We run the public toilets of a metro network and buy by tender. Night cleaning rounds are hard to staff, so we want mobile robots with an arm that clean the restrooms by themselves.

1. The robot opens cubicle doors, picks up litter up to 35 mm thick from the floor, rinses, brushes, sucks up water and dries surfaces.
2. With everything aboard it is at most 550 mm wide, and it turns on the spot within a 700 mm circle.
3. It weighs at most 70 kg with empty tanks, so that two people can lift it over a step.
4. The arm handles 1.5 kg anywhere in its reach. It reaches 700 mm ahead of the robot's front at heights from 0.7 to 1.1 m.
5. It rinses with 2 l/min at 5 bar, with 2% disinfectant. It carries 9 l of clean water and has room for as much waste.
6. It drives at 0.8 m/s or more. On wet tile with a friction of 0.3 it stops within 0.35 m, and it crosses sills of 8 mm.
7. It works 4 hours on a charge.
8. It fits our docks from the rear. Two charging contacts lie one above the other, 14 mm apart, centred 127 mm above the floor. Three couplings lie 35 mm apart, 45 mm above the floor.
9. Tools mount to ISO 9409-1-31.5-4-M5. The emergency stop is a 22 mm unit to IEC 60947-5-1.
10. Our technicians reach tanks and electrics on site with the arm in place. Bearings and seals have open-market sizes, so that we can tender spares.
11. We expect to take 120 a year at about €24,000 each.
12. The maker is a small machine builder that turns, mills and works sheet metal. It has no welder, and tooling for the whole product may cost €60,000.

# The design

**What a cubicle and a wet floor ask**

1. *Load cases.* Three cases size the machine: 1.5 kg at full stretch, a stop on wet tile at 62 + 9 + 1.5 = 72.5 kg, and a sill met from standstill. The 62 kg is an estimate.

2. *Plan and steering.* The covers measure about 470 x 400 mm. Two driven wheels on one axis let the body turn on the spot, which a steered axle can't do. The axle lies 35 mm ahead of the middle. A central one would turn in a smaller circle, but would support the stretched arm less.

**Grip without rocking**

3. *Sprung wheels.* The body stands on four castors. If the drive wheels were rigid too, a dip would leave them hanging. Each therefore sits on a leading arm, with a stainless spring of 17.3 N/mm compressed by 14.5 mm, or 250 N. The wheel gets 250 x 56/96 + 31 = 177 N, including its own weight.

4. *Braking.* Both wheels grip with 0.3 x 354 = 106 N. The arm's pivot lies 36 mm above the floor, so a forward stop loads the wheels: 106/(1 - 0.3 x 36/96) = 120 N. A stop at 1.5 m/s² asks for 109 N.

5. *The trade.* What the wheels gain, the castors lose. Dry, the body bears 253 x 0.153 + 354 x 0.035 = 51 N m forward before it nods. A softer spring would nod later but skid sooner. I choose grip.

**An arm from floor to door handle**

6. *Layout.* A lifting column with a flat-swinging arm would need a guide from floor to handle height, open to spray. Six closed rotary joints do the same work and fold over the deck. A bought arm saves design work, but takes a large share of €24,000, so we build our own joints in three sizes.

7. *Links.* The shoulder axis is 762 mm high and 48 mm behind the bumper's point. For fingertips 700 mm ahead at 1.1 m, the links must span √(560² + 215²) = 600 mm. I take 350 + 335 = 685 mm.

8. *Torque.* At full stretch, with estimated masses:

| Joint | Needed, N m | Gear rated / joint peak, N m |
|---|---|---|
| Shoulder | 9.81 x (1.9 x 0.28 + 1.1 x 0.58 + 1.1 x 0.75 + 0.8 x 0.85 + 1.5 x 0.91) = 40 | 52 / 70 |
| Elbow | 9.81 x (1.1 x 0.23 + 1.1 x 0.4 + 0.8 x 0.5 + 1.5 x 0.56) = 19 | 24 / 54 |
| Wrist pitch | 9.81 x (1.1 x 0.05 + 0.8 x 0.16 + 1.5 x 0.225) = 5.1 | 5 / 8.5 |

The base joint turns about a vertical axis and shares the elbow's size. Yaw and roll have shorter levers than pitch and share its size. Motors of 0.75, 0.5 and 0.1 N m through 100:1 at 65% efficiency give 49, 33 and 6.5 N m. The shoulder's gear is of the high-torque type: a plain one of its size is rated at 40 N m, which leaves nothing for the drag of the outside lines. Now the motor sets the limit, with 9 N m in hand.

9. *Joint build.* A crossed roller bearing takes tilt in one row; its rating against the arm's 46 N m is to be confirmed with the supplier. The first three joints have spring-applied brakes. The 52 mm wrist barrels have none.

10. *Structure.* The links are hollow A356 castings with walls of 3 to 4 mm; a closed hollow can't be milled in one piece. Under 40 N m the upper arm's hollow section of 40 x 54 mm sees about 5 MPa, so stiffness and casting set the wall. Four M6 screws on a 70 mm square hold the arm, with about 46/(2 x 0.07) = 330 N on each.

**Water in, water out**

11. *Tanks.* Clean and waste tank share one mould. Ring beads stiffen the walls against the suction fan. The jet's 1.3 mm bore passes 1.33 mm² x 31.6 m/s x 0.8 = 2 l/min at 5 bar. Agent enters on the pump's suction side, where no pressure opposes the dosing pump.

12. *Suction tool.* It rests in a cradle on the deck until the gripper takes it. Fixed to the wrist, it would use up payload in every other task.

13. *Drying.* A 40 mm fan blows 12 l/s through a ring of about 414 mm², which makes 29 m/s.

**Dry electrics in a frame without welds**

14. *Frame.* A 6 mm steel chassis, four 30 x 20 mm aluminium posts and an 8 mm arm plate are screwed together. A welded tube frame is out, as there is no welder. The 9 kg battery stands on the chassis, under a stainless tray.

15. *Electrics.* Computer, wheel driver and power board sit on a bulkhead ahead of the tanks, behind a formed splash guard.

16. *Lines.* Supply and CAN run through the hollow joints. The 8 mm water line, camera lead and fan lead run outside the links, where they can be changed, and pass the deck in a sealed gland. Leads and hoses to the skirt lie in loops, so that it can be unplugged a hand's width out.

**Making 120 a year on €60,000 of tools**

- Covers: 1.5 mm aluminium 5052, lasered, rolled or bent, and painted. Moulded skins would need large tools.
- Links: sand cast from four patterns, then bored.
- Joint parts: turned aluminium, with bearing seat and pilot in one chucking where they must run true.
- Deck and splash guard: thermoformed ABS with 3° draft.
- Tanks: rotationally moulded polyethylene.
- Joint lids, bottle cup and the suction tool's neck: sintered PA12, without tools.
- Suction head and cradle: moulded ABS with at least 1° of draft. The head's side port is drilled, which saves a slide.
- Bought: gears, motors, bearings, brakes, hub motors, castors, gripper, pumps, fans, battery, computer and sensors.

**Assembly and service**

1. Fit castors, swing arms and springs to the chassis.
2. Add battery, lidar, tray and tanks.
3. Add pumps and leak-test; then add bulkhead, electrics, posts and arm plate.
4. Build and test each joint in its housing.
5. Bolt down the foot, lay the deck over it, and build the arm outward.
6. Close the covers, then stow the suction tool. The covers come off again with the arm in place, and a side hatch gives access to the waste tank's lid.

**Check against the brief**

- Tasks: met in layout but for the doors; cleaning quality to be tested. Door opening isn't shown: we must ask you for the doors' pull, and check arm and grip against it. The gripper opens 40 mm, for litter of 35. The nozzle stands 15 mm beyond the fingertips, so flat litter needs the tool tilted just over 30°. With the upper arm at its stop, the floor is then reached with only about 13 mm to spare.
- Width: met, about 475 of 550 mm with the coiled hose and hatch screws.
- Turning circle: met, about 610 of 700 mm.
- Mass: 62 kg estimated, to be weighed. The larger battery leaves less than 6 kg of the 70 for the wrist's larger gear, the stronger pump, locks, brakes and tanks, whose weights must still be added up. Grips for the two lifters aren't in the model yet.
- Reach: met, 790 mm at 1.1 m and 800 mm at 0.7 m.
- Payload: just missed for the joints. Wrist pitch needs 2% more than its rated torque, before the drag of the outside lines. It stays below its peak, so what it bears is to be tested. It needs the next larger gear. The gear's weight and that of the wrist brakes must go into the torque table, where the elbow's gear has 5 N m left and the shoulder's motor 9. Missed for the body with dry tanks: 1.5 kg at full reach ahead makes an estimated 56 N m against 51, and it nods. Stretched sideways it leans, with an estimated 46 N m against 253 x 0.141 = 36. It doesn't tip, which takes 607 x 0.153 = 93 N m ahead and 607 x 0.141 = 86 N m sideways. A spring-applied lock must hold each swing arm while the arm reaches out; the body then stands firm up to these tipping moments. To drive, the robot must draw the arm in and free the locks, or a dip leaves the wheels hanging.
- Rinse: just missed. Pump and jet are matched at 2 l/min and 5 bar, with nothing in hand for losses in the line. The dosing pump's 40 ml/min make the 2%. Pressure at the jet and dosing are to be tested. The pump must deliver 5 bar plus those losses, which are still to be worked out. It also needs a motor of more than 20 W, as 2 l/min at 5 bar put 17 W into the water alone.
- Tanks: just met for clean water, with about 9.2 l to the brim, though 9 l reach up to the level probe's tip; missed for waste, with about 7.7 l below the float cage. The waste lacks about 35 mm of height (1.3 l / 3.9 dm²): a flat float must make the cage 18 mm shallower, and both tanks must be 18 mm taller, which takes room from the hoses and leads above. The waste tank's lid then still comes out under the arm plate; whether the flat float shuts in time is to be tested.
- Speed: met, 2 turns/s x 0.44 m = 0.88 m/s against 0.8.
- Wet stop: 0.26 m forward by calculation, against 0.35, once the wheels brake. Backing with full load, grip falls to 95 N and the stop takes 0.30 m. If the changes bring the empty robot to 70 kg, it takes 80.5 x 0.88² / (2 x 95) = 0.33 m, which must be tested. The delay before braking adds 0.09 m for each 0.1 s and is still to be worked out. Backing leaves hardly any room for it, so the robot must back more slowly, and with a gentler ramp than 1.5 m/s², which asks for more than the 95 N.
- Sill: a castor needs 1.08 times its load to climb 8 mm. On dry tile, with a friction of 0.6, the wheels pull with at most 0.6 x 354/(1 + 0.6 x 36/96) = 173 N. Such a pull takes 173 x 36/96 = 65 N off the sprung wheels and puts it on the castors. The rear pair then carries about 170 N even with dry tanks, and needs 184 N: missed from standstill. With a run-up, to be tested: at 0.5 m/s the robot's motion could lift all of it by 0.5² / (2 x 9.81) = 13 mm. It must still be programmed to take sills at that speed, and to back off first if it has stopped at one. If the test fails, it needs larger castors.
- Run time: just missed. 24 V x 40 Ah x 0.9 / 220 W = 3.9 h, with a tenth kept for releasing the brakes. A 50 Ah battery is needed, as the wrist brakes will draw an estimated 15 W while lifted: 24 V x 50 Ah x 0.9 / 235 W = 4.6 h, for about 2 kg more. The draw of locks and stronger pump, and the cells' ageing, must still go into this sum. Its room under the tray is still to be checked.
- Dock, tool flange and stop button: met. The contacts lie 14 mm apart, centred at 127 mm, and the couplings 35 mm apart at 45 mm; a 22.3 mm hole takes the stop button. The flange has the standard's threads, dowel and 20 mm pilot. Its cone screws need an outside of 46 mm, on which tools that centre on the outside wouldn't fit, so its front is turned down to the standard's 40 mm over a length of 5 mm. The status lamp sits behind that step.
- Service: met in layout. Bearings, lip seals and O-rings have standard sizes; the tanks' gaskets are cut from sheet.
- Price and tooling: not costed. Own joints in three sizes, sheet covers, one tank mould and printed small parts serve them. Before release, quotes must be added up for the robot, and for its tools: four patterns, the tank mould, two forming tools and the moulds for suction head and cradle.
- The wrist has no brakes, so without power the tool head can sink. All three of its joints need spring-applied brakes, which lengthen the barrels.

The model that follows has none of these changes yet. It can't be released until the swing arms have their locks and the wrist its brakes. The other changes must follow before the robot does all that you ask.

design.py (build123d, millimetres) builds the pieces and their assembly, and ends with product, the parts list, where each made piece names the folder of its shop programs. Part 1 of 5:

FILE: design.py
"""Restroom cleaning robot: a wheeled body with tanks and a tool deck, and a six-axis arm with gripper and nozzle."""
import math
from bisect import bisect
from collections import defaultdict
from functools import cache
from itertools import accumulate
from types import SimpleNamespace as Sizes

from build123d import *


# ---- Body: x forward, y across, z up from the floor
REAR, FRONT, HALF, REAR_R = -235, 235, 200, 95
SEAM, CREASE, FACET_Y = 122, 160, 110  # the front panel laps the wrap at the seam, and has a facet at each corner
SKIN, SKIN_R, LAP = 1.5, 6, 19
EDGE_BREAK = 0.3  # on the cut edges of the large covers
SKIRT_Z, WAIST_Z, RIM_Z, RIM_EDGE_Z, TOP_Z = 20, 245, 645, 678, 702
NOSE_X, NOSE_R, NOSE_Z, BROW_Z = 212, 60, 170, 228  # the lidar looks out between nose and brow
WINDOW_Z, WINDOW_WRAP = (285, 360), 16
BUMPER_Z, BUMPER_T = (24, 56), 7
BOW_ANGLE, BOW_HALF, BOW_SCREW_Y, BOW_SPIGOT = 16, 138, 60, 10  # between its corners the bumper comes to a blunt point, ahead of brow and arm
SONAR_X, SONAR_Z, SONAR_D = (48, 73), 226, 16
STRIP_X, STRIP_Z = (-121, 105), 639.5
STOP_AT, STOP_HOLE = (50, 612), 22.3  # y, z on the rear face; 22 mm control unit to IEC 60947-5-1
SCREEN_AT, SCREEN = (-20, 590), (76, 56)
REAR_CAMERA_AT = (SCREEN_AT[0], 535)  # it finds the dock
HATCH_AT, HATCH, HATCH_LAP, VENT, VENT_PITCH, VENTS = (-30, 567), (180, 118), (15, 8), (4, 70), 12, 9  # service opening in the left side: x, z
CONTACT_Z, CONTACT_HOLE, CONTACT_SPAN = 127, (60, 30), 80
PORT_Y, PORT_Z, PORT_HOLE, PORT_NOTCH = (-35, 0, 35), 45, 16.5, (29, 94)  # couplings for water, agent and waste: they lie under the chassis, so that what they spill meets no contact
KEY_AT = (-62, 200)  # the main switch
DECK_T, DECK_OVER, DECK_DRAFT, RIM_W, RIM_FLAT, DECK_R = 3, 5, 3, 32, 14, 6
WELL_X, WELL_Z = 80, 659
SUMP_D, SUMP_DEPTH, SUMP_SLOPE = 30, 3, 20  # the drain lies below the well's floor
SEAL_T, SEAL_FREE = 1, 1.2  # rubber washers under screws and fittings in the deck and the tanks' lids, squeezed and free
SEALED_Z = WELL_Z + SEAL_T
BUTTON_Y, BUTTON_HOLE, RIM_SCREW_Z = -20, 16.2, 664

# ---- Frame and running gear
CHASSIS_Z, CHASSIS_T, TRAY_Z, TRAY_T, PLATE_Z, PLATE_T = 70, 6, 241, 3, 628, 8
CHASSIS_TOP, TRAY_TOP, PLATE_TOP = CHASSIS_Z + CHASSIS_T, TRAY_Z + TRAY_T, PLATE_Z + PLATE_T
BAR_W, BAR_T = 30, 20
POST_X, POST_Y = 128, 91  # the battery slides out between the rear posts
POSTS = [(POST_X, -HALF + SKIN + BAR_T / 2, -90), (POST_X, HALF - SKIN - BAR_T / 2, 90), (REAR + SKIN + BAR_T / 2, -POST_Y, 180), (REAR + SKIN + BAR_T / 2, POST_Y, 180)]
SKIRT_SCREWS, BROW_SCREW, WRAP_SCREWS = (104, 150), 236, [290 + 110 * k for k in range(4)]
PILLARS = [(x, s * y) for x, y in ((-105, 170), (101, 95)) for s in (-1, 1)]
NOSE_PILLARS = [(188, -62), (188, 62)]
CASTORS = [(x, s * y) for x, y in ((168, 141), (-175, 141)) for s in (-1, 1)]  # all four are fixed to the chassis, and the body stands on them
WHEEL_X = 35  # the axle lies ahead of the middle, so that its springs bear the body against a stop and the reaching arm; pivot, spring and bridge are measured from it
WHEEL_D, WHEEL_W, WHEEL_Y, AXLE_D, AXLE_BOSS, WHEEL_BRAKE = 140, 45, 163, 14, 17, (76, 15)
SWING_Y, SWING_T, PIVOT_X, PIVOT_Z, PIVOT_D, PIVOT_L = 112, 20, -96, 36, 12, 45  # each drive wheel runs on a sprung leading arm
BUMP, DROOP, STOP_PAD = 7, 5, (14, 32)  # degrees up and down, until a pad so far from the pivot meets the chassis
SPRING_X, SPRING_Z, SPRING_L, SPRING_FREE = -40, 52, 48, 62.5  # 250 N, which with the arm's weight press each wheel down with 177 N
SPRING_D, SPRING_WIRE, SPRING_COILS, SEAT_T, SEAT_PIN, SEAT_SPIGOT = 22, 3.2, 8, 2, 8, (14.5, 6)
BRIDGE_X, BRIDGE_T, BRIDGE_FOOT, BRIDGE_SCREW = (-55, 27), 3, 24, 16  # it spans spring and axle
LUG_W, LUG_T, LUG_SCREWS, LUG_END, THRUST_T, THRUST_GAP = 40, 12, 26, 16, 1, 1.1
BATTERY, BATTERY_X, OUTLET_X, OUTLET_Z, INLET_X = (300, 150, 130), -45, 10, 110, -165
TANK, TANK_X, TANK_Y, TANK_R, TANK_WALL = (262, 165, 268), -74, 84, 20, 5
TANK_CORNER, BEADS, BEAD_DEPTH, BEAD_ROOT, BEAD_FLANK = 25, 3, 12, 12, 30  # ring beads stiffen the walls against the fan's suction
TANK_TOP = TRAY_TOP + TANK[2]
TANK_MOUTH, TANK_LID_D, TANK_LID_T, TANK_PCD, TANK_SCREWS, TANK_PORT_R, TANK_VENT, RIVET_NUT_D = 92, 122, 8, 108, 4, 37, 30.2, 6
DIP_PORT, WELL_PORT, LEVEL_PORT, INLET_PORT = TANK_PORTS = 0, 90, 180, 270
EXHAUST_D, EXHAUST_ANGLE, EXHAUST_Z, EXHAUST_R = 14, 120, 20, 45  # the fan's outlet
GASKET_T, GASKET_FREE, PAD_T, PAD_FREE = 2.4, 3, 2, 3  # the lid's gasket and the straps' foam pads, squeezed and free
LID_TOP = TANK_TOP + GASKET_T + TANK_LID_T
STRAP_W, STRAP_T, STRAP_FOOT, STRAP_SCREW = 30, 1.5, 24, 15
TANK_STRAPS, BATTERY_STRAPS = (-158, 10), (-130, 70)
BULKHEAD_X, BULKHEAD_T, BULKHEAD_HALF, BULKHEAD_FLANGE, BULKHEAD_SCREWS = 64, 2, 130, 28, [(82, -100), (82, 100)]
SHELF_X, SHELF_T, LIDAR_X, LIDAR_SCREWS = 112, 2, 168, 40
PUMP_X, PUMP_FEET, WATER_PUMPS_Y, VALVE_Y, DOSER_Y, BOTTLE_AT = 140, 78, (-137, 137), -34, 8, (154, 68)
PUSH_IN, TEE_H, TEE_BRANCH = 8, 36, 16  # how deep a tube enters a port; the dosing tee stands in the water pump's inlet
COMPUTER_AT, POWER_AT, WHEEL_DRIVER_AT, RELAY_AT = (-64, 530), (64, 516), (-64, 435), (64, 432)  # y, z on the bulkhead
LEAD_WINDOW_AT, LEAD_WINDOW = (64, 581), (116, 20)  # way of the leads to the tanks, the deck and the rear face
GUARD_X, GUARD_Z, GUARD_T, GUARD_SLOT, GUARD_EAR, ARM_WAY_X = 138, (379, 596), 2, (22, 224), 14, 70  # the splash guard over the electrics
COMPUTER_HOLES, POWER_BOARD, POWER_HOLES, BOX_HOLES = (112, 90), (116, 96), (106, 86), 104
BEZEL_X, BEZEL_FEET = 200, [(209, -70), (209, 70)]
BROW_BLOCK_X, BROW_BLOCK_L, BROW_BLOCK_SCREWS = FRONT - BAR_T / 2, 12, [(222, -9), (222, 9)]
DECK_POSTS = [(x, y) for x in (-160, 30) for y in (-40, 110)]
RIM_BRACKET_Y, RIM_BLOCK_SCREW = 180, 8
RIM_BLOCK_SCREWS = [(x * RIM_BLOCK_SCREW, y * RIM_BRACKET_Y) for x in (-1, 1) for y in (-1, 1)]
WAY_X, WAY_Y, SIDE_WAY_Y, TRAY_WAY = 68, (144, 171), 181, 20
DRAIN_AT, EXHAUST_WAY = (TANK_X, TANK_Y + TANK_PORT_R), (-129, 179)  # the well's drain over the waste tank, and where the fan's hose passes tray and chassis
TRAY_WAYS = [(WAY_X, s * y) for s in (-1, 1) for y in WAY_Y] + [(TANK_X, s * SIDE_WAY_Y) for s in (-1, 1)] + [EXHAUST_WAY]
TRAY_DRAINS = [(x, s * y) for x, y in ((-30, 188), (165, 172)) for s in (-1, 1)]
BUMPER_WAY, CHASSIS_WAY = (NOSE_X - 20, 0), 16
LINE_AT, HOSE_AT = (50, 70), (48, -124)  # where the arm's line and the coiled hose pass the deck
GLAND_H, GLAND_HOSE, GLAND_LEAD, DRIP_Z = 22, -2, (2.2, 4.6), 548  # the line's gland and its three holes; under it the leads hang in a drip loop

# ---- Stowed suction tool and its cradle
TOOL_Y, HEAD_AT, HEAD_TILT, HEAD, HEAD_R, TOOL_WALL, MOULD_DRAFT = -95, (-180, 724), 16, (66, 132, 126), 14, 2.5, 1
FLUTE_X, FLUTE_R, FLUTE_DEPTH = -6, 13, 4
SUCTION_D, SUCTION_Z, SOLE_T = 25, 84, 10
TOOL_ROWS = [(-145, -40, 40, 760, 836), (-100, -42, 42, 756, 842), (-75, -41, 41, 756, 836), (-40, -35, 35, 757, 815), (-12, -22, 22, 760, 790), (8, -15, 15, 768, 794), (24, -13, 13, 780, 804)]
KEEL_X, KEEL_W, KEEL_R, KEEL_Z, KEEL_TAPER = (-122, -42), 40, 6, 720, 5
GRIP_X, GRIP_Z, GRIP_WEB, GRIP_OPEN, GRIP_PLAY = -100, 840, 3, 11, 0.3  # the fingers' screws when they hold the tool, over its centre of mass; a jaw shut and open
NECK_SCREW, TAIL_SCREW_Z, NECK_RIB_AT, NECK_RIB = (-100, 40, 812), 766, (-66, 781), (26, 4, 42)
CRADLE_X, CRADLE_W, CRADLE_TOP, CRADLE_FLOOR, CRADLE_WELL, CRADLE_SCREWS = (-138, 6), 102, 755, 3, 17, [(-100, TOOL_Y), (-19, TOOL_Y)]
HOSE_D, HOSE_BORE, COIL_R, COIL_TURNS = 10, 8, 16, 22
HOSE_SOCKET = (14, TOOL_Y - 8, 786)
COIL_PATH = [(12, -148, 786), (26, -203, 744), (48, -232, 696), (90, -240, 676), (130, -230, 694), (141, -207, 726), (121, -182, 748), (80, -170, 748)]

# ---- Arm
BASE_X, BASE_Z, SHOULDER_OFFSET, SHOULDER_RISE, SHOULDER_Y = 142, 727, 70, 35, 60
UPPER_ARM, FOREARM = 350, 335
UPPER_ANGLE, FORE_ANGLE, WRIST_ANGLE = 144, 75, 40  # from the level, forward
JOINT_GAP, HUB_OUT, BARREL, CAST_WALL, BLEND = 1, 8, 48, 3.5, 2.5
ROOT_D, ROOT_ROOM, ROOT_FLOOR, ROOT_POSTS, CABLE_WAY = 64, 57, 14, 22.5, 12
SOCKET = HUB_OUT - JOINT_GAP
UPPER_ROWS = [(0, -21, 21, -30, 30), (45, -21, 21, -30, 30), (100, -20, 20, -28, 28), (180, -20, 20, -27, 27), (270, -20, 20, -28, 28), (UPPER_ARM, -21, 21, -32, 32)]
FORE_ROWS = [(0, -21, 21, -30, 30), (60, -20, 20, -29, 29), (150, -20, 20, -28, 28), (230, -19, 19, -26, 26), (290, -19, 19, -24, 24), (FOREARM, -19, 19, -23, 23)]
NECK_ROWS = [(0, -30, 30, -28, 10), (25, -37, 30, -28, 10), (50, -45, 30, -26, 11), (SHOULDER_OFFSET, -45, 30, -24, 12)]
BOSS_D, BOSS_FACE, BOSS_SCREW, BOSS_ANGLES = 42, 31, 3.5, (45, 135, 225, 315)
HUB_DOWEL, HUB_DOWEL_L, HUB_DOWEL_OUT, HUB_DOWEL_PCD, HUB_WAY = 3, 8, 3, 16, 9  # two dowels in the face of each wrist hub take its torque
ROOT_DOWEL, ROOT_DOWEL_ANGLE = 4, 30  # clocks a barrel on its hub
SLOT_PLAY, SLOT_OVER = 0.04, 0.6  # a hub's dowels enter radial slots, so much wider and longer than they are thick: its pilot alone centres the link
CONE_M, CONE_L, CONE_SEAT, CONE_DRAW = 4, 10, 4.5, 0.2  # four cone-point screws enter seats that lie short of them, and so draw the hub onto its socket's floor
FOOT_FLANGE, FOOT_T, FOOT_SQUARE = 116, 8, 70
FITTED_D, FITTED_PLAY = 4, 0.03  # fitted screws, their shoulders f9, in reamed holes clock each module in its link and take its torque
TIE_AT = (92, 215)  # cable ties along upper arm and forearm
SLIP, BOND, TIGHT = 0.03, 0.04, 0.02  # play of a pilot and of a bonded seat; nip on a roller bearing's inner ring
CLAMP_GAP, SHIM_T = 0.2, 0.2  # the bearing cap stands off the housing and bears on the outer ring alone; a shim is picked for each inner ring
CAP_SKIRT, CAP_LAP, CAP_GLAND = 1, 2, 1.2  # the cap's skirt laps a spigot of the housing, and squeezes an O-ring of 1.5 between them
SHAFT_FIT, SEAT_PLAY, WAVE_HIGH, SHIELD_LIP = 0.005, 0.02, 1, 0.7  # rotor bearings: k5 inside; the front one is bonded in, the rear one slides against a wave washer


class Module(Sizes):
    __hash__ = object.__hash__


def joint_sizes(**given):
    """A joint module. Heights run along its axis, from the bearing cap's face at 0 back into the link."""
    j = Module(**given)
    j.cap_t, j.bearing_z = 6.5, -5.5
    j.cap_pcd = (j.roller[1] + j.od - 3) / 2
    j.washer_z = j.bearing_z - j.roller[2]
    j.cup_z = j.washer_z - j.washer_t
    j.spline_z = j.cup_z - j.cup_l
    j.shield_z = j.spline_z - j.spline_w
    j.stack_z = j.shield_z - j.shield_t
    j.plate_z = j.stack_z - j.stack - j.winding - 1
    j.back_z = j.plate_z - j.plate_t
    j.screw_z = j.back_z + j.plate_t / 2
    j.board_z = j.back_z - j.standoff
    j.top_z = j.board_z - BOARD_T
    j.tube_z = j.top_z - MAGNET_GAP - MAGNET_L
    j.waist = math.ceil(j.pitch_d + 2)
    j.boss_t = round(0.084 * j.pitch_d, 1)
    j.standoff_z = j.top_z - LID_STANDOFF
    j.fitted_l = (j.od - j.bore) / 2
    return j


BOARD_T, LID_STANDOFF, STANDOFF_ANGLES, BRAKE_ANGLE = 1.6, 15, (45, 165, 285), 22
LOOP_ANGLE, MAGNET_ANGLE = 105, 15  # the outgoing plug, and the output magnet's set screw
TUBE_MOUTH, LINER_T = 0.3, 0.18  # the cable tubes' countersinks, and the wall of the sleeving that lines the wrists' tubes
BRAKE_D, BRAKE_L, BRAKE_PCD, BRAKE_FLATS = 48, 14, 42, 11
CODE_D, CODE_GAP, CODE_L, MAGNET_GAP, MAGNET_L, HUB_SCREW = 18, 1.8, 3.8, 2, 6.5, 1.6  # the motor's code wheel under the board, and the output's magnet over it
BIG = dict(ball=(15, 24, 5), wave=(19.8, 23.6, 0.3), cam_bore=12, shaft_bore=9, tube=(8, 6), washer_t=3, plate_t=5, lip=1.5, standoff=20, board_d=62, board_pcd=54,
           lead_r=27, lead_d=5, lead_angle=192, motor_plug=(26, 225), bus_r=27.5, plug_r=25.5, inlet_angle=322, plug_h=15, cores=2, phases=1.5,
           cap_n=8, spline_n=8, spline_m=3, spline_screw=16, cup_m=5, cup_screw=14, cup_thread=9, set_m=3, stack=10, brake=True, radial=(90, 180, 270), fitted=(135, 225), back_face=-108, lid=21)
SMALL = joint_sizes(size=11, od=52, sleeve=45, bore=40, step_z=-44, back_face=-92, lid=6.5, roller=(20, 36, 8), roller_pitch=27.7, shim=28, hub=25, seal=32,
                    pitch_d=27.94, spline_w=5, spline_pcd=35, cup_l=17.2, cup_boss=17.5, cup_bore=7, cup_pcd=12.5, cup_n=6, cam_hub=(14, 3.6),
                    stator_bore=25.5, rotor=(17, 24.7), winding=3.6, rim=1.5, slots=12, shield_t=10.5, notch=6,
                    ball=(10, 19, 5), wave=(15.3, 18.6, 0.25), cam_bore=8, shaft_bore=5.6, tube=(5, 4), washer_t=2.5, plate_t=4.6, lip=0.9, standoff=6, board_d=43, board_pcd=34,
                    lead_r=16, lead_d=4, lead_angle=203, motor_plug=(15.5, 245), bus_r=18.2, plug_r=15, inlet_angle=320, plug_h=15.6, cores=1.5, phases=1.1,
                    cap_n=6, spline_n=6, spline_m=2.5, spline_screw=12, cup_m=3, cup_screw=10, cup_thread=6.5, set_m=2, stack=8, brake=False, radial=(90, 270), fitted=(180,))
MEDIUM = joint_sizes(size=17, od=70, sleeve=64, bore=60, step_z=-60, roller=(30, 55, 10), roller_pitch=42.1, shim=42, hub=40, seal=47, hub_m=4, hub_pcd=30,
                     pitch_d=43.18, spline_w=6.5, spline_pcd=54, cup_l=21.4, cup_boss=27.2, cup_bore=11, cup_pcd=19, cup_n=6, cam_hub=(20, 4.6),
                     stator_bore=43, rotor=(33, 41.8), winding=4.5, rim=1.8, slots=18, shield_t=12, notch=8, **BIG)
LARGE = joint_sizes(size=20, od=80, sleeve=74, bore=70, step_z=-24, roller=(40, 65, 10), roller_pitch=52, shim=50, hub=50, seal=58, hub_m=5, hub_pcd=38,
                    pitch_d=50.8, spline_w=7.5, spline_pcd=62, cup_l=21.3, cup_boss=32, cup_bore=16, cup_pcd=24, cup_n=8, cam_hub=(20, 4.7),
                    stator_bore=51, rotor=(40, 49.8), winding=5, rim=2, slots=18, shield_t=12.5, notch=10, **BIG)
WRIST_Z = SMALL.step_z - BARREL / 2  # where the axis of the joint before crosses a wrist module

# ---- Tool head: z along the sixth axis from its cap, x toward the camera
FLANGE_D, FLANGE_Z, ISO_D, ISO_PCD, ISO_PILOT, ISO_DOWEL = 46, 16, 40, 31.5, 20, 5  # ISO 9409-1-31.5-4-M5
CAMERA_T, CAMERA_W, CAMERA, CAMERA_X, CAMERA_KNEE, CAMERA_TILT, CAMERA_SCREWS = 3, 30, (32, 42, 29), 73, 36, 15, 18
DRYER_X, DRYER, DRYER_SCREWS, DRYER_PAD = -63, (40, 28), 32, 44
DRYER_BORE, DRYER_HUB, DRYER_MOUTH, DRYER_NOZZLE, DRYER_FLANGE, DRYER_INLET = 37, 20, 31, 8, 2, 35
BLOCK_X, BLOCK_W, BLOCK_R, BLOCK_Z, LEAD_HOLE = (-28, 30), 48, 3, (FLANGE_Z + CAMERA_T, 45), 7
LANCE_X, LANCE_D, LANCE_L, LANCE_STUDS, RING_T, WATER_WAY, PORT_HEIGHT = -18, 18, 44, (14, 23), 1, 4, 28
ELBOW_STUD = 7  # its sealing ring and its whole shoulder lie on the block's flat side
NOZZLE_D, NOZZLE_L, HOOD_DEPTH = 40, 44, 6
JET_M, JET_D = 6, 1.3  # a flat-fan jet that passes the pump's 2 l/min at 5 bar
STATUS_ANGLE, STATUS_Z, SPARE_X = 70, 8, 7  # status lamp in the flange, behind its turned-down front, and a spare thread in the block's side
BLOCK_THREAD, NOZZLE_THREAD = (stud + 1.5 for stud in LANCE_STUDS)
BRACKET_X, BRACKET_T, BRACKET_SCREWS, GRIPPER, GRIPPER_Z, GRIPPER_SCREWS = 8, 3, [(23, -16), (23, 16)], (24, 64, 40), 53, [(-16, 65), (16, 65), (-16, 83), (16, 83)]
JAW_OPEN, JAW_STROKE, JAW_T, JAW_SCREWS, FINGER_T, FINGER_L = 5, 20, 4, 8, 3, 26
JAW_Z, NOZZLE_Z = GRIPPER[2] + 5, BLOCK_Z[1] + LANCE_L + 2 * RING_T
FINGER_W, FINGER_NOTCH, FINGER_WAIST = 18, (4, 9), 12  # a notch in each edge locks into the suction tool

# ---- Cables, in diameters: a bend's radius, and how far each of three cores lies off their middle
BEND, LAY = 3.1, 0.65

# ---- Threads: pitch and clearance hole
PITCH = {2: 0.4, 2.5: 0.45, 3: 0.5, 4: 0.7, 5: 0.8, 6: 1, 8: 1.25, 10: 1.5, 12: 1.75}
CLEAR = {2: 2.4, 2.5: 2.9, 3: 3.4, 4: 4.5, 5: 5.5, 6: 6.6, 8: 9, 10: 11}
CLINCH = {3: (4.2, 6.3, 1.5), 4: (5.4, 7.9, 2), 5: (6.4, 8.7, 2)}  # self-clinching nuts: hole, diameter, height
UP, DOWN = (Align.CENTER, Align.CENTER, Align.MIN), (Align.CENTER, Align.CENTER, Align.MAX)
FLIP = Rot(180, 0, 0)


def polar(r, angle, z=0):
    return Vector(r * math.cos(math.radians(angle)), r * math.sin(math.radians(angle)), z)


def level(angle):
    """A direction in the side view, raised from straight ahead."""
    return Vector(math.cos(math.radians(angle)), 0, math.sin(math.radians(angle)))


def circle_of(pcd, count, z=0, start=0):
    return [Pos(polar(pcd / 2, start + k * 360 / count, z)) for k in range(count)]


def spots(points, z, turn=Pos()):
    return [Pos(p[0], p[1], z) * turn for p in points]


def facing(at, way):
    """A place whose z points that way."""
    return Plane(origin=at, z_dir=way).location


def radial(d, z, angles):
    return [facing(polar(d / 2, a, z), polar(1, a)) for a in angles]


def turned(*corners):
    """Half section of a round piece from corners (diameter, z) or (diameter, z, chamfer)."""
    points, cut = [Vector(c[0] / 2, c[1]) for c in corners], []
    for k, (corner, p) in enumerate(zip(corners, points)):
        cut += [p + (q - p).normalized() * corner[2] for q in (points[k - 1], points[(k + 1) % len(points)])] if len(corner) > 2 else [p]
    with BuildSketch(Plane.XZ) as half:
        Polygon(*cut, align=None)
    return half.sketch


def rounded_path(points, radii):
    """Lines and arcs along points, with a radius at each inner corner."""
    points, edges = [Vector(p) for p in points], []
    last = points[0]
    for before, p, after, r in zip(points, points[1:], points[2:], radii):
        u, v = (before - p).normalized(), (after - p).normalized()
        half = math.radians(u.get_angle(v)) / 2
        a, b = p + u * (r / math.tan(half)), p + v * (r / math.tan(half))
        edges += [Edge.make_line(last, a)] + ([Edge.make_three_point_arc(a, p + (u + v).normalized() * (r / math.sin(half) - r), b)] if r else [])
        last = b
    return edges + [Edge.make_line(last, points[-1])]


def outline(*corners, plane=Plane.XY):
    """A face from corners (x, y) or (x, y, radius)."""
    start = (Vector(corners[0][:2]) + Vector(corners[-1][:2])) / 2
    return plane * Face(Wire(rounded_path([start, *(c[:2] for c in corners), start], [c[2] if len(c) > 2 else 0 for c in corners])))


def mirrored(*corners):
    """Corners of an outline that is the same on both sides of y = 0, from those of its left side, rear first."""
    return [(c[0], -c[1], *c[2:]) for c in corners] + list(corners[::-1])


def bent(fold):
    """Section of a bent sheet: the corners of its left face, its thickness and its inside radius."""
    p = [Vector(c) for c in fold.path]
    ways = [(b - a).normalized() for a, b in zip(p, p[1:])]
    right = [Vector(w.Y, -w.X) for w in ways]
    other = [c + (m + n) * (fold.t / (1 + m.dot(n))) for c, m, n in zip(p, right[:1] + right, right + right[-1:])]
    lefts = [a.cross(b).Z > 0 for a, b in zip(ways, ways[1:])]
    edges = rounded_path(p, [fold.r + fold.t * (not left) for left in lefts]) + rounded_path(other, [fold.r + fold.t * left for left in lefts])
    return fold.plane * Face(Wire(edges + [Edge.make_line(p[0], other[0]), Edge.make_line(p[-1], other[-1])]))


def drilled(d, depth):
    Cylinder(d / 2, depth, align=DOWN, mode=Mode.SUBTRACT)


def tapped(m, depth):
    """A blind thread, with the core hole three pitches deeper."""
    drilled(m, depth)
    drilled(core(m), depth + 3 * PITCH[m])


def core(m):
    return {8: 6.8, 12: 10.2}.get(m, m - PITCH[m])


def countersunk(depth):
    """For an ISO 10642 M3 screw."""
    drilled(CLEAR[3], depth)
    Cone(1.5, 3.4, 1.9, align=DOWN, mode=Mode.SUBTRACT)


def dowel_slots(d, places):
    """A slot along the x of each place."""
    with BuildSketch(*map(Plane, places)) as slots:
        SlotOverall(d + SLOT_OVER, d + SLOT_PLAY)
    return slots.sketch


def spokes(pcd, z, angles):
    """Places on a circle, each with its x pointing outward."""
    return [Rot(0, 0, angle) * Pos(pcd / 2, 0, z) for angle in angles]


def section(x, y0, y1, z0, z1, n, mid, slope):
    """A full oval across x, whose halves lean in from the parting at mid."""
    y, half, edges = (y0 + y1) / 2, (y1 - y0) / 2, []
    for high in (z1 - mid, z0 - mid):
        lean, turns = slope * abs(high), [k * math.pi / 400 for k in range(401)]
        rise = [abs(math.sin(t)) ** (2 / n) if 0 < k < 400 else 0 for k, t in enumerate(turns)]
        fine = [Vector(x, y + (half - lean * r) * math.copysign(abs(math.cos(t)) ** (2 / n), math.cos(t)), mid + high * r) for t, r in zip(turns, rise)]
        run = [0, *accumulate((b - a).length for a, b in zip(fine, fine[1:]))]
        spots = [(bisect(run, s := run[-1] * k / 12) - 1, s) for k in range(1, 12)]
        points = [fine[0], *(fine[i] + (fine[i + 1] - fine[i]) * ((s - run[i]) / (run[i + 1] - run[i])) for i, s in spots), fine[-1]]
        ways = [Vector(0, -lean, way * high).normalized() * (run[-1] / 12) for way in (1, -1)]
        edges.append(Edge.make_spline(points, ways, parameters=list(range(13)), scale=False))
    return Wire(edges)


def row_at(rows, x):
    """The row at x, on curves that pass through the given rows without overshooting them."""
    k = min(bisect([r[0] for r in rows], x), len(rows) - 1) - 1
    rates = [[(v - u) / (b[0] - a[0]) for u, v in zip(a, b)] for a, b in zip(rows, rows[1:])]
    slopes = [rates[0], *([2 * p * q / (p + q) if p * q > 0 else 0 for p, q in zip(a, b)] for a, b in zip(rates, rates[1:])), rates[-1]]
    h = rows[k + 1][0] - rows[k][0]
    t = (x - rows[k][0]) / h
    return [(1 + 2 * t) * (1 - t) ** 2 * a + t * (1 - t) ** 2 * h * p + t * t * (3 - 2 * t) * b + t * t * (t - 1) * h * q for a, b, p, q in zip(rows[k], rows[k + 1], slopes[k], slopes[k + 1])]


def flowing(rows, wall=0, n=4.5, mid=0, short=0):
    """A smooth body along x through rows (x, y0, y1, z0, z1); with a wall, the room inside it."""
    sections = []
    for k in range(12):
        x, y0, y1, z0, z1 = row_at(rows, rows[0][0] + (rows[-1][0] - short - rows[0][0]) * k / 11)
        sections.append(section(x, y0 + wall, y1 - wall, z0 + wall, z1 - wall, n, (z0 + z1) / 2 if mid is None else mid, math.tan(math.radians(1.5))))
    return Solid.make_loft(sections)


def rod(d, start, end):
    start, end = Vector(start), Vector(end)
    return Solid.make_cylinder(d / 2, (end - start).length, Plane(origin=start, z_dir=end - start))


def slab(x, y, z):
    return Solid.make_box(x[1] - x[0], y[1] - y[0], z[1] - z[0], Plane((x[0], y[0], z[0])))


# ======== Joint modules but for their barrels
def housing_corners(j):
    """From the rear shield's seat forward through the bore, and over the spigot for the cap's O-ring to the outside."""
    front, bore, spigot = -j.cap_t - CLAMP_GAP, j.bore + SLIP, j.od - 2 * (CAP_SKIRT + CAP_GLAND)
    return [(bore + 1, j.plate_z), (bore, j.plate_z, 0.3), (bore, j.spline_z), (j.waist, j.spline_z, 0.3), (j.waist, j.washer_z), (j.roller[1], j.washer_z), (j.roller[1], front, 0.4),
            (spigot, front, 0.3), (spigot, front - CAP_LAP), (j.od, front - CAP_LAP, 0.3)]


def housing_threads(j):
    """For the bearing cap and the circular spline."""
    with Locations(circle_of(j.cap_pcd, j.cap_n, -j.cap_t - CLAMP_GAP)):
        tapped(2.5, 5.5)
    with Locations([at * FLIP for at in circle_of(j.spline_pcd, j.spline_n, j.spline_z)]):
        tapped(j.spline_m, 2.5 * j.spline_m)


@cache
def make_joint_housing(j):
    """Output bearing in front; circular spline, stator and both shields from behind."""
    end = j.back_z - j.lip
    with BuildPart() as housing:
        revolve(turned(*housing_corners(j), (j.od, j.step_z, 0.4), (j.sleeve - SLIP, j.step_z), (j.sleeve - SLIP, end, 0.4), (j.bore + SLIP + 1, end, 0.3)), Axis.Z)
        housing_threads(j)
        with Locations(radial(j.sleeve, j.screw_z, j.radial)):
            drilled(CLEAR[3], 4)
        with Locations(radial(j.sleeve, j.screw_z, j.fitted)):
            drilled(FITTED_D, 4)
    return housing.part


@cache
def make_bearing_cap(j):
    """Centres on the outer ring, clamps it, and holds the lip seal; its skirt closes over the housing's O-ring."""
    skirt, hem = j.od - 2 * CAP_SKIRT, -j.cap_t - CAP_LAP
    with BuildPart() as cap:
        revolve(turned((j.seal - 3, 0, 0.3), (j.od, 0, 0.6), (j.od, hem, 0.2), (skirt, hem, 0.3), (skirt, -j.cap_t), (j.roller[1] + SLIP, -j.cap_t, 0.3), (j.roller[1] + SLIP, j.bearing_z),
                       (j.seal, j.bearing_z, 0.4), (j.seal, -1), (j.seal - 3, -1)), Axis.Z)
        with Locations(circle_of(j.cap_pcd, j.cap_n)):
            drilled(5, 2.8)
            drilled(CLEAR[2.5], j.cap_t)
    return cap.part


@cache
def make_hub(j):
    """Carries the next link on the inner ring; its tail centres the flexspline."""
    shoulder, tail = j.bearing_z + SHIM_T - TIGHT, j.cup_z - j.boss_t + 0.3
    with BuildPart() as hub:
        revolve(turned((j.tube[0] + BOND, HUB_OUT, 0.8), (j.hub - SLIP, HUB_OUT, 0.8), (j.hub - SLIP, shoulder), (j.roller[0], shoulder), (j.roller[0], j.washer_z, 0.4),
                       (j.cup_bore - SLIP, j.washer_z), (j.cup_bore - SLIP, tail, 0.3), (j.tube[0] + BOND, tail)), Axis.Z)
        with Locations([at * FLIP for at in circle_of(j.cup_pcd, j.cup_n, j.washer_z)]):
            tapped(j.cup_m, j.cup_thread)
        if j is SMALL:
            with Locations(radial(j.hub - SLIP, JOINT_GAP + BOSS_SCREW - CONE_DRAW, BOSS_ANGLES)):
                drilled(2, 3)
                Cone(1, CONE_SEAT / 2, CONE_SEAT / 2 - 1, align=DOWN, mode=Mode.SUBTRACT)
            with Locations(circle_of(HUB_DOWEL_PCD, 2, HUB_OUT, 90)):
                drilled(HUB_DOWEL, HUB_DOWEL_L - HUB_DOWEL_OUT + 1)
        else:
            with Locations(circle_of(j.hub_pcd, 6, HUB_OUT)):
                tapped(j.hub_m, 8.5)
            with Locations(polar(j.hub_pcd / 2, ROOT_DOWEL_ANGLE, HUB_OUT)):
                drilled(ROOT_DOWEL, 7)
    return hub.part


@cache
def make_cup_washer(j):
    """Clamps the inner ring, and keeps the flexspline's diaphragm free."""
    with BuildPart() as washer:
        revolve(turned((j.cup_bore, j.washer_z, 0.3), (j.roller[0] + 6, j.washer_z), (j.roller[0] + 6, j.cup_z + 1, 0.3), (j.cup_boss, j.cup_z + 1), (j.cup_boss, j.cup_z), (j.cup_bore, j.cup_z)), Axis.Z)
        with Locations(circle_of(j.cup_pcd, j.cup_n, j.washer_z)):
            drilled(CLEAR[j.cup_m], j.washer_t)
    return washer.part


def ball_seats(j):
    """Where the rotor's two ball bearings begin, seen from the output."""
    return j.shield_z - 1.5, j.back_z + SHIELD_LIP + WAVE_HIGH + j.ball[2]


@cache
def make_front_shield(j):
    """Lies on the circular spline, holds the front rotor bearing, and stops the stator with its rim."""
    seat, rim = ball_seats(j)[0], j.bore - 2 * j.rim + 0.4
    floor, fit = seat - j.ball[2], j.ball[1] + SEAT_PLAY
    with BuildPart() as shield:
        revolve(turned((j.waist, j.shield_z), (j.bore - BOND, j.shield_z, 0.4), (j.bore - BOND, j.stack_z), (rim, j.stack_z), (rim, floor), (fit, floor, 0.3), (fit, seat),
                       (j.ball[1] - 2.4, seat), (j.ball[1] - 2.4, j.shield_z - 0.5), (j.waist, j.shield_z - 0.5)), Axis.Z)
        with Locations([at * FLIP for at in circle_of(j.spline_pcd, j.spline_n, j.stack_z)]):
            drilled(j.notch, j.shield_t - j.spline_m)
            drilled(CLEAR[j.spline_m], j.shield_t)
    return shield.part


@cache
def make_rear_shield(j):
    """Holds the rear rotor bearing, the brake and the board, and takes the link's radial screws."""
    seat, boss, fit = ball_seats(j)[1], j.ball[1] + 5, j.ball[1] + SEAT_PLAY
    with BuildPart() as shield:
        revolve(turned((fit, seat, 0.3), (boss, seat), (boss, j.plate_z), (j.bore + 1, j.plate_z, 0.3), (j.bore + 1, j.back_z, 0.3), (j.ball[1] - 4, j.back_z),
                       (j.ball[1] - 4, j.back_z + SHIELD_LIP), (fit, j.back_z + SHIELD_LIP)), Axis.Z)
        with Locations(radial(j.bore + 1, j.screw_z, j.radial + j.fitted)):
            tapped(3, 7.8)
        with Locations([polar(j.board_pcd / 2, a, j.plate_z) for a in STANDOFF_ANGLES], circle_of(BRAKE_PCD, 3, j.plate_z) if j.brake else []):
            drilled(2.5, j.plate_t)
        with Locations(polar(j.lead_r, j.lead_angle, j.plate_z)):
            drilled(j.lead_d + 0.2, j.plate_t)
    return shield.part


@cache
def make_rotor_shaft(j):
    """Wave generator, bearing, rotor, bearing, brake disc and code wheel, in that order."""
    front, rear = ball_seats(j)[0] - j.ball[2], ball_seats(j)[1]
    nose, tail, rotor = j.spline_z + j.cam_hub[1], j.board_z + 2.5, j.stack_z + 2
    cam, fit, neck, seat, collar = j.cam_bore - 0.02, j.ball[0] + SHAFT_FIT, j.ball[0] + 2.4, j.rotor[0] - BOND, j.rotor[0] + 3
    with BuildPart() as shaft:
        revolve(turned((j.shaft_bore, nose), (cam, nose, 0.3), (cam, j.shield_z + 0.3), (fit, j.shield_z + 0.3, 0.3), (fit, front), (neck, front), (neck, front - 0.6), (collar, front - 0.6),
                       (collar, rotor), (seat, rotor), (seat, rear + 0.8, 0.3), (neck, rear + 0.8), (neck, rear), (fit, rear), (fit, j.back_z, 0.3),
                       (cam, j.back_z), (cam, tail, 0.3), (j.shaft_bore, tail)), Axis.Z)
        if j.brake:  # two flats drive the brake disc
            with Locations([(s * (BRAKE_FLATS / 2 + 1), 0, j.back_z) for s in (-1, 1)]):
                Box(2, j.cam_bore, j.standoff, align=DOWN, mode=Mode.SUBTRACT)
    return shaft.part


def tube_length(j):
    return 88 if j is SMALL else 115


@cache
def make_cable_tube(j):
    """Turns with the hub: it keeps the cable off the rotor shaft and carries the output encoder's magnet. Both mouths are countersunk."""
    (outside, inside), length = j.tube, tube_length(j)
    with BuildPart() as tube:
        revolve(turned((inside, 0, TUBE_MOUTH), (outside, 0), (outside, length), (inside, length, TUBE_MOUTH)), Axis.Z)
    return tube.part


def board_notches(j):
    """Radius, angle on the board and width of the notches that bring the supply and the motor's leads to the lid's side."""
    return [(j.bus_r, 0, 3 * j.cores), (j.lead_r, -j.lead_angle, j.lead_d)]


@cache
def make_driver_board(j):
    """The bare board; its top, with all sockets but the brake's, faces the lid."""
    with BuildPart() as board:
        with BuildSketch():
            Circle(j.board_d / 2)
            for r, angle, wide in board_notches(j):
                SlotCenterPoint(polar(j.board_d, angle), polar(r, angle), wide, mode=Mode.SUBTRACT)
        extrude(amount=BOARD_T)
        Hole(j.tube[0] / 2 + 1)
        with Locations([polar(j.board_pcd / 2, -a) for a in STANDOFF_ANGLES]):
            Hole(1.35)
    return board.part


def lid(od, bore, height, screws, post, m):
    """A domed lid with an O-ring on its spigot, screwed to standoffs whose tops lie at post."""
    edge = min(height - 0.5, 9)
    with BuildPart() as dome:
        with Locations((0, 0, -10)):
            Cylinder(od / 2, height + 10, align=UP)
        fillet(dome.edges().sort_by(Axis.Z)[-1], edge)
    with BuildPart() as cover:
        Cylinder(od / 2 + 1, height + 1, align=UP)
        revolve(turned((0, 0), (bore - 0.4, 0), (bore - 0.4, -1), (bore - 2.4, -1), (bore - 2.4, -3), (bore - 0.4, -3), (bore - 0.4, -4.5, 0.5), (0, -4.5)), Axis.Z)
        revolve(turned((0, -4.5), (bore - 5, -4.5), (bore - 5, height - 2, edge / 4), (0, height - 2)), Axis.Z, mode=Mode.SUBTRACT)
        with Locations([(p.X, p.Y, post) for p in screws]):
            Cylinder(m + 1.1, height - post, align=UP)
        add(dome.part, mode=Mode.INTERSECT)
        with Locations([(p.X, p.Y, post) for p in screws]):
            Cylinder(CLEAR[m] / 2, 20, align=UP, mode=Mode.SUBTRACT)
        with Locations([(p.X, p.Y, post + 4) for p in screws]):
            Cylinder(m - 0.05, 20, align=UP, mode=Mode.SUBTRACT)
    return cover.part


@cache
def make_joint_lid(j):
    return lid(j.od, j.sleeve, j.lid, [polar(j.board_pcd / 2, -a) for a in STANDOFF_ANGLES], j.back_face - j.standoff_z, 2.5)


@cache
def make_root_lid():
    return lid(ROOT_D, ROOT_ROOM, 4, [polar(ROOT_POSTS, a) for a in (90, 270)], ROOT_FLOOR + 30 - BARREL, 3)


# ======== Links
def root_slot(j):
    """On the socket's floor, facing the hub."""
    return spokes(j.hub_pcd, SOCKET, [ROOT_DOWEL_ANGLE])[0] * FLIP


def root_features(j):
    """Socket, bolt circle, dowel slot and lid room of a barrel that stands on a hub; z = 0 is the face toward the joint."""
    revolve_cut = turned((0, 0), (j.hub + 1, 0), (j.hub, 0.5), (j.hub, SOCKET), (CABLE_WAY, SOCKET), (CABLE_WAY, ROOT_FLOOR), (ROOT_ROOM, ROOT_FLOOR), (ROOT_ROOM, BARREL - 0.5), (ROOT_ROOM + 1, BARREL), (0, BARREL))
    with BuildPart() as room:
        revolve(revolve_cut, Axis.Z)
        with Locations(circle_of(j.hub_pcd, 6, ROOT_FLOOR)):
            Cylinder(CLEAR[j.hub_m] / 2, ROOT_FLOOR - SOCKET, align=DOWN)
        extrude(dowel_slots(ROOT_DOWEL, [root_slot(j)]), SOCKET - ROOT_FLOOR)
        with Locations([polar(ROOT_POSTS, a, ROOT_FLOOR) for a in (90, 270)]):
            Cylinder(1.5, ROOT_FLOOR, align=DOWN)
    return room.part


def module_seat(j):
    """Bore and screw holes of a barrel that takes a joint module, in the module's place."""
    with BuildPart() as seat:
        revolve(turned((0, j.step_z), (j.sleeve + 1, j.step_z), (j.sleeve, j.step_z - 0.5), (j.sleeve, j.back_face + 0.5), (j.sleeve + 1, j.back_face), (0, j.back_face)), Axis.Z)
        with Locations(radial(j.od, j.screw_z, j.radial)):
            Cylinder(CLEAR[3] / 2, 5, align=DOWN)
            Cone(1.5, 3.4, 1.9, align=DOWN)
        with Locations(radial(j.od, j.screw_z, j.fitted)):
            Cylinder(FITTED_D / 2, 5, align=DOWN)
    return seat.part


ROOT_PLACE = Plane((0, BARREL / 2, 0), x_dir=(1, 0, 0), z_dir=(0, -1, 0)).location  # in a link: x along it, y toward its two joints


def head_place(length, j):
    return Plane((length, BARREL / 2 - j.step_z, 0), x_dir=(-1, 0, 0), z_dir=(0, 1, 0)).location


def link_body(rows, j, stock=0):
    """A beam that blends into two barrels; stock lengthens the barrels."""
    length, half, rough = rows[-1][0], BARREL / 2 + stock, BARREL / 2 + 4
    with BuildPart() as body:
        add(flowing(rows))
        add([rod(ROOT_D, (0, -rough, 0), (0, rough, 0)), rod(j.od, (length, -rough, 0), (length, rough, 0))])
        fillet([e for e in body.edges().filter_by(GeomType.BSPLINE) if e.bounding_box().size.X < ROOT_D], BLEND)
        add(slab((-ROOT_D, length + ROOT_D), (-half, half), (-ROOT_D, ROOT_D)), mode=Mode.INTERSECT)
    return body.part


def link_room(rows):
    """The cored hollow of the beam, which leaves the root its floor."""
    return flowing(rows, CAST_WALL) - rod(ROOT_D + 4, (0, BARREL / 2 - ROOT_FLOOR - 1.5, 0), (0, BARREL, 0))


def link(rows, below, above):
    with BuildPart() as casting:
        add(link_body(rows, above))
        add(link_room(rows), mode=Mode.SUBTRACT)
        add(ROOT_PLACE * root_features(below), mode=Mode.SUBTRACT)
        add(head_place(rows[-1][0], above) * module_seat(above), mode=Mode.SUBTRACT)
    return casting.part


@cache
def make_upper_arm():
    return link(UPPER_ROWS, LARGE, MEDIUM)


@cache
def make_forearm():
    return link(FORE_ROWS, MEDIUM, SMALL)


SHOULDER_FOOT = JOINT_GAP - SHOULDER_RISE  # in the shoulder: z = 0 is the second axis' height
DRUM_PLACE = Plane((SHOULDER_OFFSET, SHOULDER_Y, 0), x_dir=(-1, 0, 0), z_dir=(0, 1, 0)).location
DRUM_ENDS = SHOULDER_Y + LARGE.back_face, SHOULDER_Y + LARGE.step_z


def shoulder_body(stock=0):
    """Upright barrel, neck and drum; the barrel has draft from the drum's axis."""
    top, d = SHOULDER_FOOT + BARREL, MEDIUM.od
    with BuildPart() as body:
        revolve(turned((0, SHOULDER_FOOT - stock), (d - 0.6 - stock * 0.05, SHOULDER_FOOT - stock), (d + 1, 0), (d + 0.4, top - 2), (ROOT_D, top - 1), (ROOT_D - 0.1 - stock * 0.1, top + stock), (0, top + stock)), Axis.Z)
        add(flowing(NECK_ROWS, n=3.5))
        add(rod(LARGE.od, (SHOULDER_OFFSET, DRUM_ENDS[0] - stock, 0), (SHOULDER_OFFSET, DRUM_ENDS[1] + stock, 0)))
    return body.part


def shoulder_room():
    return flowing(NECK_ROWS, 4, n=3.5) - slab((-50, 100), (-60, 60), (-50, SHOULDER_FOOT + ROOT_FLOOR + 1.5))


@cache
def make_shoulder():
    with BuildPart() as casting:
        add(shoulder_body())
        add(shoulder_room(), mode=Mode.SUBTRACT)
        add(Pos(0, 0, SHOULDER_FOOT) * root_features(MEDIUM), mode=Mode.SUBTRACT)
        add(DRUM_PLACE * module_seat(LARGE), mode=Mode.SUBTRACT)
    return casting.part


BOSS_PLACE = Plane((BOSS_FACE, 0, WRIST_Z), x_dir=(0, 0, 1), z_dir=(-1, 0, 0)).location
BOSS_SLOTS, BOSS_WAY_DEPTH = [BOSS_PLACE * FLIP * at for at in spokes(HUB_DOWEL_PCD, -SOCKET, (90, 270))], 12


def wrist_body(stock=0):
    """A barrel with a boss that blends into its side."""
    with BuildPart() as body:
        add(rod(SMALL.od, (0, 0, SMALL.back_face - stock - 4), (0, 0, SMALL.step_z + stock + 4)))
        add(rod(BOSS_D, (0, 0, WRIST_Z), (BOSS_FACE + stock, 0, WRIST_Z)))
        fillet([e for e in body.edges() if e.geom_type not in (GeomType.CIRCLE, GeomType.LINE)], BLEND)
        add(slab((-40, 40), (-40, 40), (SMALL.back_face - stock, SMALL.step_z + stock)), mode=Mode.INTERSECT)
    return body.part


@cache
def make_wrist_housing():
    with BuildPart() as casting:
        add(wrist_body())
        add(module_seat(SMALL), mode=Mode.SUBTRACT)
        with Locations(BOSS_PLACE * FLIP):
            drilled(SMALL.hub, SOCKET)
            Cone(SMALL.hub / 2, SMALL.hub / 2 + 0.5, 0.5, align=DOWN, mode=Mode.SUBTRACT)
            drilled(HUB_WAY, BOSS_WAY_DEPTH)
        extrude(dowel_slots(HUB_DOWEL, BOSS_SLOTS), SOCKET - BOSS_WAY_DEPTH, mode=Mode.SUBTRACT)
        with Locations([BOSS_PLACE * at for at in radial(BOSS_D, BOSS_SCREW, BOSS_ANGLES)]):
            drilled(CONE_M, 10)  # M4
    return casting.part


FOOT_Z, FOOT_WAY_Z, FOOT_WAY = PLATE_TOP - BASE_Z, MEDIUM.board_z + 3.2, 8  # the flange's underside and the leads' way, in the first module's place

@cache
def make_foot():
    """The first joint's housing, in one piece with the flange that bolts it down."""
    j = MEDIUM
    with BuildPart() as foot:
        revolve(turned(*housing_corners(j), (j.od, FOOT_Z + FOOT_T), (FOOT_FLANGE, FOOT_Z + FOOT_T, 0.5), (FOOT_FLANGE, FOOT_Z, 0.5), (j.od, FOOT_Z),
                       (j.od, j.back_face, 0.5), (j.sleeve, j.back_face, 0.5), (j.sleeve, j.back_z - j.lip), (j.bore + SLIP + 1, j.back_z - j.lip, 0.3)), Axis.Z)
        housing_threads(j)
        with Locations((0, 0, FOOT_Z + FOOT_T)):
            with GridLocations(FOOT_SQUARE, FOOT_SQUARE, 2, 2):
                drilled(CLEAR[6], FOOT_T)
        with Locations(radial(j.od, j.screw_z, j.radial)):
            countersunk(5)  # these hold the rear shield alone
        with Locations(radial(j.od, FOOT_WAY_Z, [0])):
            drilled(FOOT_WAY, 5)  # way of the arm's supply and CAN leads
    return foot.part


# ======== Tool head
ISO_SCREWS = [polar(ISO_PCD / 2, a) for a in BOSS_ANGLES]
FLANGE_SCREWS = [a - 45 for a in BOSS_ANGLES]
FLANGE_SLOTS = [at * FLIP for at in spokes(HUB_DOWEL_PCD, HUB_OUT, BOSS_ANGLES[::2])]
STATUS_PLACE, SPARE_PLACE = radial(FLANGE_D, STATUS_Z, [STATUS_ANGLE])[0], facing((SPARE_X, BLOCK_W / 2, PORT_HEIGHT), (0, 1, 0))
STATUS_WAY = [polar(r, STATUS_ANGLE, z) for r, z in ((17.7, STATUS_Z), (9, 12.3))]  # the lamp's lead slants into the pilot, between web and tool block


@cache
def make_tool_flange():
    """ISO 9409-1-31.5-4-M5. The hub is drawn against its web, and drives it by two dowels."""
    web = HUB_OUT + HUB_DOWEL_OUT
    with BuildPart() as flange:
        revolve(turned((SMALL.hub, JOINT_GAP, 0.5), (FLANGE_D, JOINT_GAP, 0.3), (FLANGE_D, web, 0.5), (ISO_D, web), (ISO_D, FLANGE_Z, 0.5), (ISO_PILOT, FLANGE_Z, 0.5), (ISO_PILOT, web), (HUB_WAY, web, 0.5), (HUB_WAY, HUB_OUT),
                       (SMALL.hub, HUB_OUT)), Axis.Z)
        extrude(dowel_slots(HUB_DOWEL, FLANGE_SLOTS), -HUB_DOWEL_OUT, mode=Mode.SUBTRACT)
        with Locations(ISO_SCREWS):
            Hole(2.5)
        with Locations((ISO_PCD / 2, 0, FLANGE_Z)):
            drilled(ISO_DOWEL, 4.6)
        with Locations(radial(FLANGE_D, JOINT_GAP + BOSS_SCREW, FLANGE_SCREWS)):
            drilled(CONE_M, 12)  # M4
        with Locations(STATUS_PLACE):
            drilled(4, 4)
            drilled(3.2, 6)
        add(rod(1.4, *STATUS_WAY), mode=Mode.SUBTRACT)  # drilled from the pilot's side
    return flange.part


CAMERA_KNEE_PLACE = Pos(CAMERA_KNEE, 0, BLOCK_Z[0]) * Rot(0, CAMERA_TILT, 0)
CAMERA_PLACE, DRYER_PLACE = CAMERA_KNEE_PLACE * Pos(CAMERA_X - CAMERA_KNEE, 0, 0), Pos(DRYER_X, 0, BLOCK_Z[0])
CAMERA_END, DRYER_HOLES = (CAMERA_PLACE * Pos(10, 0, 0)).position, [Pos(sx * DRYER_SCREWS / 2, sy * DRYER_SCREWS / 2) for sx in (-1, 1) for sy in (-1, 1)]
CAMERA_FOLD = Sizes(path=[(DRYER_X - DRYER_PAD / 2, BLOCK_Z[0]), (CAMERA_KNEE, BLOCK_Z[0]), (CAMERA_END.X, CAMERA_END.Z)], t=CAMERA_T, r=4, plane=Plane.XZ)


@cache
def make_camera_plate():
    with BuildPart() as plate:
        extrude(bent(CAMERA_FOLD), CAMERA_W / 2, both=True)
        with Locations((0, 0, FLANGE_Z)):
            Cylinder(FLANGE_D / 2, CAMERA_T, align=UP)
        with BuildSketch(Plane(DRYER_PLACE)):
            RectangleRounded(DRYER_PAD, DRYER_PAD, 4)
        extrude(amount=-CAMERA_T)
        with BuildSketch(Plane(DRYER_PLACE)):  # the fan's inlet, too narrow for a finger
            Circle(DRYER_INLET / 2)
            Circle(DRYER_HUB / 2, mode=Mode.SUBTRACT)
            with PolarLocations(0, 2, 45, 180):
                Rectangle(DRYER_PAD, CAMERA_T, mode=Mode.SUBTRACT)
        extrude(amount=-CAMERA_T, mode=Mode.SUBTRACT)
        with Locations([DRYER_PLACE * at for at in DRYER_HOLES]):
            drilled(CLINCH[3][0], CAMERA_T)
        Hole(ISO_PILOT / 2 + 0.2)
        with Locations(ISO_SCREWS):
            Hole(CLEAR[5] / 2)
        with Locations((ISO_PCD / 2, 0)):
            Hole(ISO_DOWEL / 2 + 0.1)
        with Locations([CAMERA_PLACE * Pos(0, s * CAMERA_SCREWS / 2) for s in (-1, 1)]):
            drilled(CLEAR[3], CAMERA_T)
    return plate.part


@cache
def make_dryer_nozzle():
    """Narrows the fan's air to a ring; four vanes take out its swirl and hold the middle."""
    with BuildPart() as nozzle:
        with BuildSketch():
            RectangleRounded(DRYER[0], DRYER[0], 3)
        extrude(amount=DRYER_FLANGE)
        with Locations((0, 0, DRYER_FLANGE)):
            Cone(DRYER_BORE / 2 + 1, DRYER_MOUTH / 2 + 1.5, DRYER_NOZZLE - DRYER_FLANGE, align=UP)
        revolve(turned((DRYER_HUB, 0), (DRYER_BORE, 0), (DRYER_MOUTH, DRYER_NOZZLE), (DRYER_HUB, DRYER_NOZZLE)), Axis.Z, mode=Mode.SUBTRACT)
        for turn in (0, 90):
            extrude(Rot(0, 0, turn) * outline(*[(s * d / 2, z) for s, d, z in ((-1, DRYER_BORE + 1, 0), (1, DRYER_BORE + 1, 0), (1, DRYER_MOUTH + 1, DRYER_NOZZLE), (-1, DRYER_MOUTH + 1, DRYER_NOZZLE))],
                                              plane=Plane.XZ), 0.6, both=True)
        with Locations(DRYER_HOLES):
            Hole(CLEAR[3] / 2)
    return nozzle.part


@cache
def make_tool_block():
    """Carries lance and gripper, and leads the water from its side into the lance."""
    with BuildPart() as block:
        with BuildSketch(Plane.XY.offset(BLOCK_Z[0])):
            with Locations((sum(BLOCK_X) / 2, 0)):
                RectangleRounded(BLOCK_X[1] - BLOCK_X[0], BLOCK_W, BLOCK_R)
        extrude(amount=BLOCK_Z[1] - BLOCK_Z[0])
        with Locations((0, 0, BLOCK_Z[0])):
            Cylinder((ISO_PILOT - SLIP) / 2, 6, align=DOWN)
        chamfer(block.edges().sort_by(Axis.Z)[0], 0.4)
        Hole(LEAD_HOLE / 2)
        with Locations(Pos(ISO_PCD / 2, 0, BLOCK_Z[0]) * FLIP):
            drilled(ISO_DOWEL, 5)
        with Locations([p + Vector(0, 0, BLOCK_Z[1]) for p in ISO_SCREWS]):
            drilled(9, 6)
            drilled(CLEAR[5], BLOCK_Z[1] - BLOCK_Z[0])
        with Locations([(*p, BLOCK_Z[1]) for p in BRACKET_SCREWS]):
            tapped(3, 7)
        with Locations((LANCE_X, 0, BLOCK_Z[1])):
            tapped(10, BLOCK_THREAD)
        with Locations(facing((LANCE_X, BLOCK_W / 2, PORT_HEIGHT), (0, 1, 0))):
            tapped(6, ELBOW_STUD)
            drilled(WATER_WAY - 0.5, BLOCK_W / 2)
        with Locations(SPARE_PLACE):
            tapped(3, 7)
    return block.part


@cache
def make_lance():
    """M10 at both ends, each with a shoulder for a flat sealing ring to DIN 7603."""
    back, front = -LANCE_STUDS[0], LANCE_L + LANCE_STUDS[1]
    with BuildPart() as lance:
        revolve(turned((WATER_WAY, back), (10, back, 1), (10, -3), (8, -3), (8, 0), (LANCE_D, 0, 0.5), (LANCE_D, LANCE_L, 0.5), (8, LANCE_L), (8, LANCE_L + 3),
                       (10, LANCE_L + 3), (10, front, 1), (WATER_WAY, front)), Axis.Z)
    return lance.part


@cache
def make_nozzle():
    """The splash hood round the jet."""
    floor, room = NOZZLE_L - HOOD_DEPTH, NOZZLE_THREAD + 3 * PITCH[10]
    with BuildPart() as nozzle:
        revolve(turned((10, 0), (NOZZLE_D - 12, 0), (NOZZLE_D - 4, 4), (NOZZLE_D - 4, 16), (NOZZLE_D, 18), (NOZZLE_D, NOZZLE_L, 2.5), (NOZZLE_D - 8, NOZZLE_L), (NOZZLE_D - 16, floor), (JET_M, floor),
                       (JET_M, room + 0.5), (core(10), room), (core(10), NOZZLE_THREAD), (10, NOZZLE_THREAD)), Axis.Z)
    return nozzle.part


BRACKET_FOLD = Sizes(path=[(BRACKET_X + BRACKET_T, GRIPPER_Z + GRIPPER[2] - 3), (BRACKET_X + BRACKET_T, BLOCK_Z[1] + BRACKET_T), (BLOCK_X[1], BLOCK_Z[1] + BRACKET_T)], t=BRACKET_T, r=3, plane=Plane.XZ)
GRIPPER_X, GRIPPER_LEAD_Z = BRACKET_X + BRACKET_T + GRIPPER[0] / 2, 67
BRACKET_WAY = facing((BRACKET_X, 0, GRIPPER_LEAD_Z), (-1, 0, 0))


@cache
def make_gripper_bracket():
    with BuildPart() as bracket:
        extrude(bent(BRACKET_FOLD), BLOCK_W / 2 - 2, both=True)
        with Locations([(*p, BLOCK_Z[1] + BRACKET_T) for p in BRACKET_SCREWS], [facing((BRACKET_X, y, z), (-1, 0, 0)) for y, z in GRIPPER_SCREWS]):
            drilled(CLEAR[3], BRACKET_T)
        with Locations(BRACKET_WAY):
            drilled(MEDIUM.lead_d + 0.2, BRACKET_T)
    return bracket.part


def finger_outline(play=0):
    side, waist, (upper, lower) = FINGER_W / 2 + play, FINGER_WAIST / 2 + play, FINGER_NOTCH
    half = [(side, -4 - play, 1.5), (side, upper + play, 0.8), (waist, upper + play, 0.8), (waist, lower - play, 0.8), (side, lower - play, 0.8), (side, lower + 2 + play, 1), (2 + play, FINGER_L - 4 + play, 1.5)]
    return outline(*half, *[(-x, y, r) for x, y, r in half[::-1]])


@cache
def make_finger():
    with BuildPart() as finger:
        extrude(finger_outline(), FINGER_T)
        with GridLocations(JAW_SCREWS, 0, 2, 1):
            Hole(CLEAR[3] / 2)
    return finger.part


@cache
def make_finger_pad():
    with BuildPart() as pad:
        extrude(outline((-5.5, 6, 1), (5.5, 6, 1), (5.5, 15, 1), (1.8, FINGER_L - 5, 1), (-1.8, FINGER_L - 5, 1), (-5.5, 15, 1)), JAW_T)
    return pad.part


# ======== Covers
def on_side(x, z, side, out=0):
    return facing((x, side * (HALF + out), z), (0, side, 0))


def on_rear(y, z):
    """A place on the rear face, with its x level."""
    return Plane((REAR, y, z), x_dir=(0, -1, 0), z_dir=(-1, 0, 0)).location


def cover_screws(heights, rear_heights=(), out=0):
    return [on_side(POST_X, z, s, out) for s in (-1, 1) for z in heights] + [on_rear(s * POST_Y, z) for s in (-1, 1) for z in rear_heights]


WRAP_FOLD = Sizes(path=[(SEAM + LAP, -HALF), (REAR, -HALF), (REAR, HALF), (SEAM + LAP, HALF)], t=SKIN, r=REAR_R - SKIN, plane=Plane.XY)
PANEL_FOLD = Sizes(path=mirrored((SEAM, HALF), (CREASE, HALF), (FRONT, FACET_Y)), t=SKIN, r=SKIN_R, plane=Plane.XY)
NOSE_FOLD = Sizes(path=mirrored((SEAM, HALF), (NOSE_X - SKIN, HALF)), t=SKIN, r=NOSE_R - SKIN, plane=Plane.XY)
FACET = math.hypot(FRONT - CREASE, HALF - FACET_Y)
HATCH_PLACE = Plane((HATCH_AT[0], HALF, HATCH_AT[1]), x_dir=(1, 0, 0), z_dir=(0, 1, 0)).location
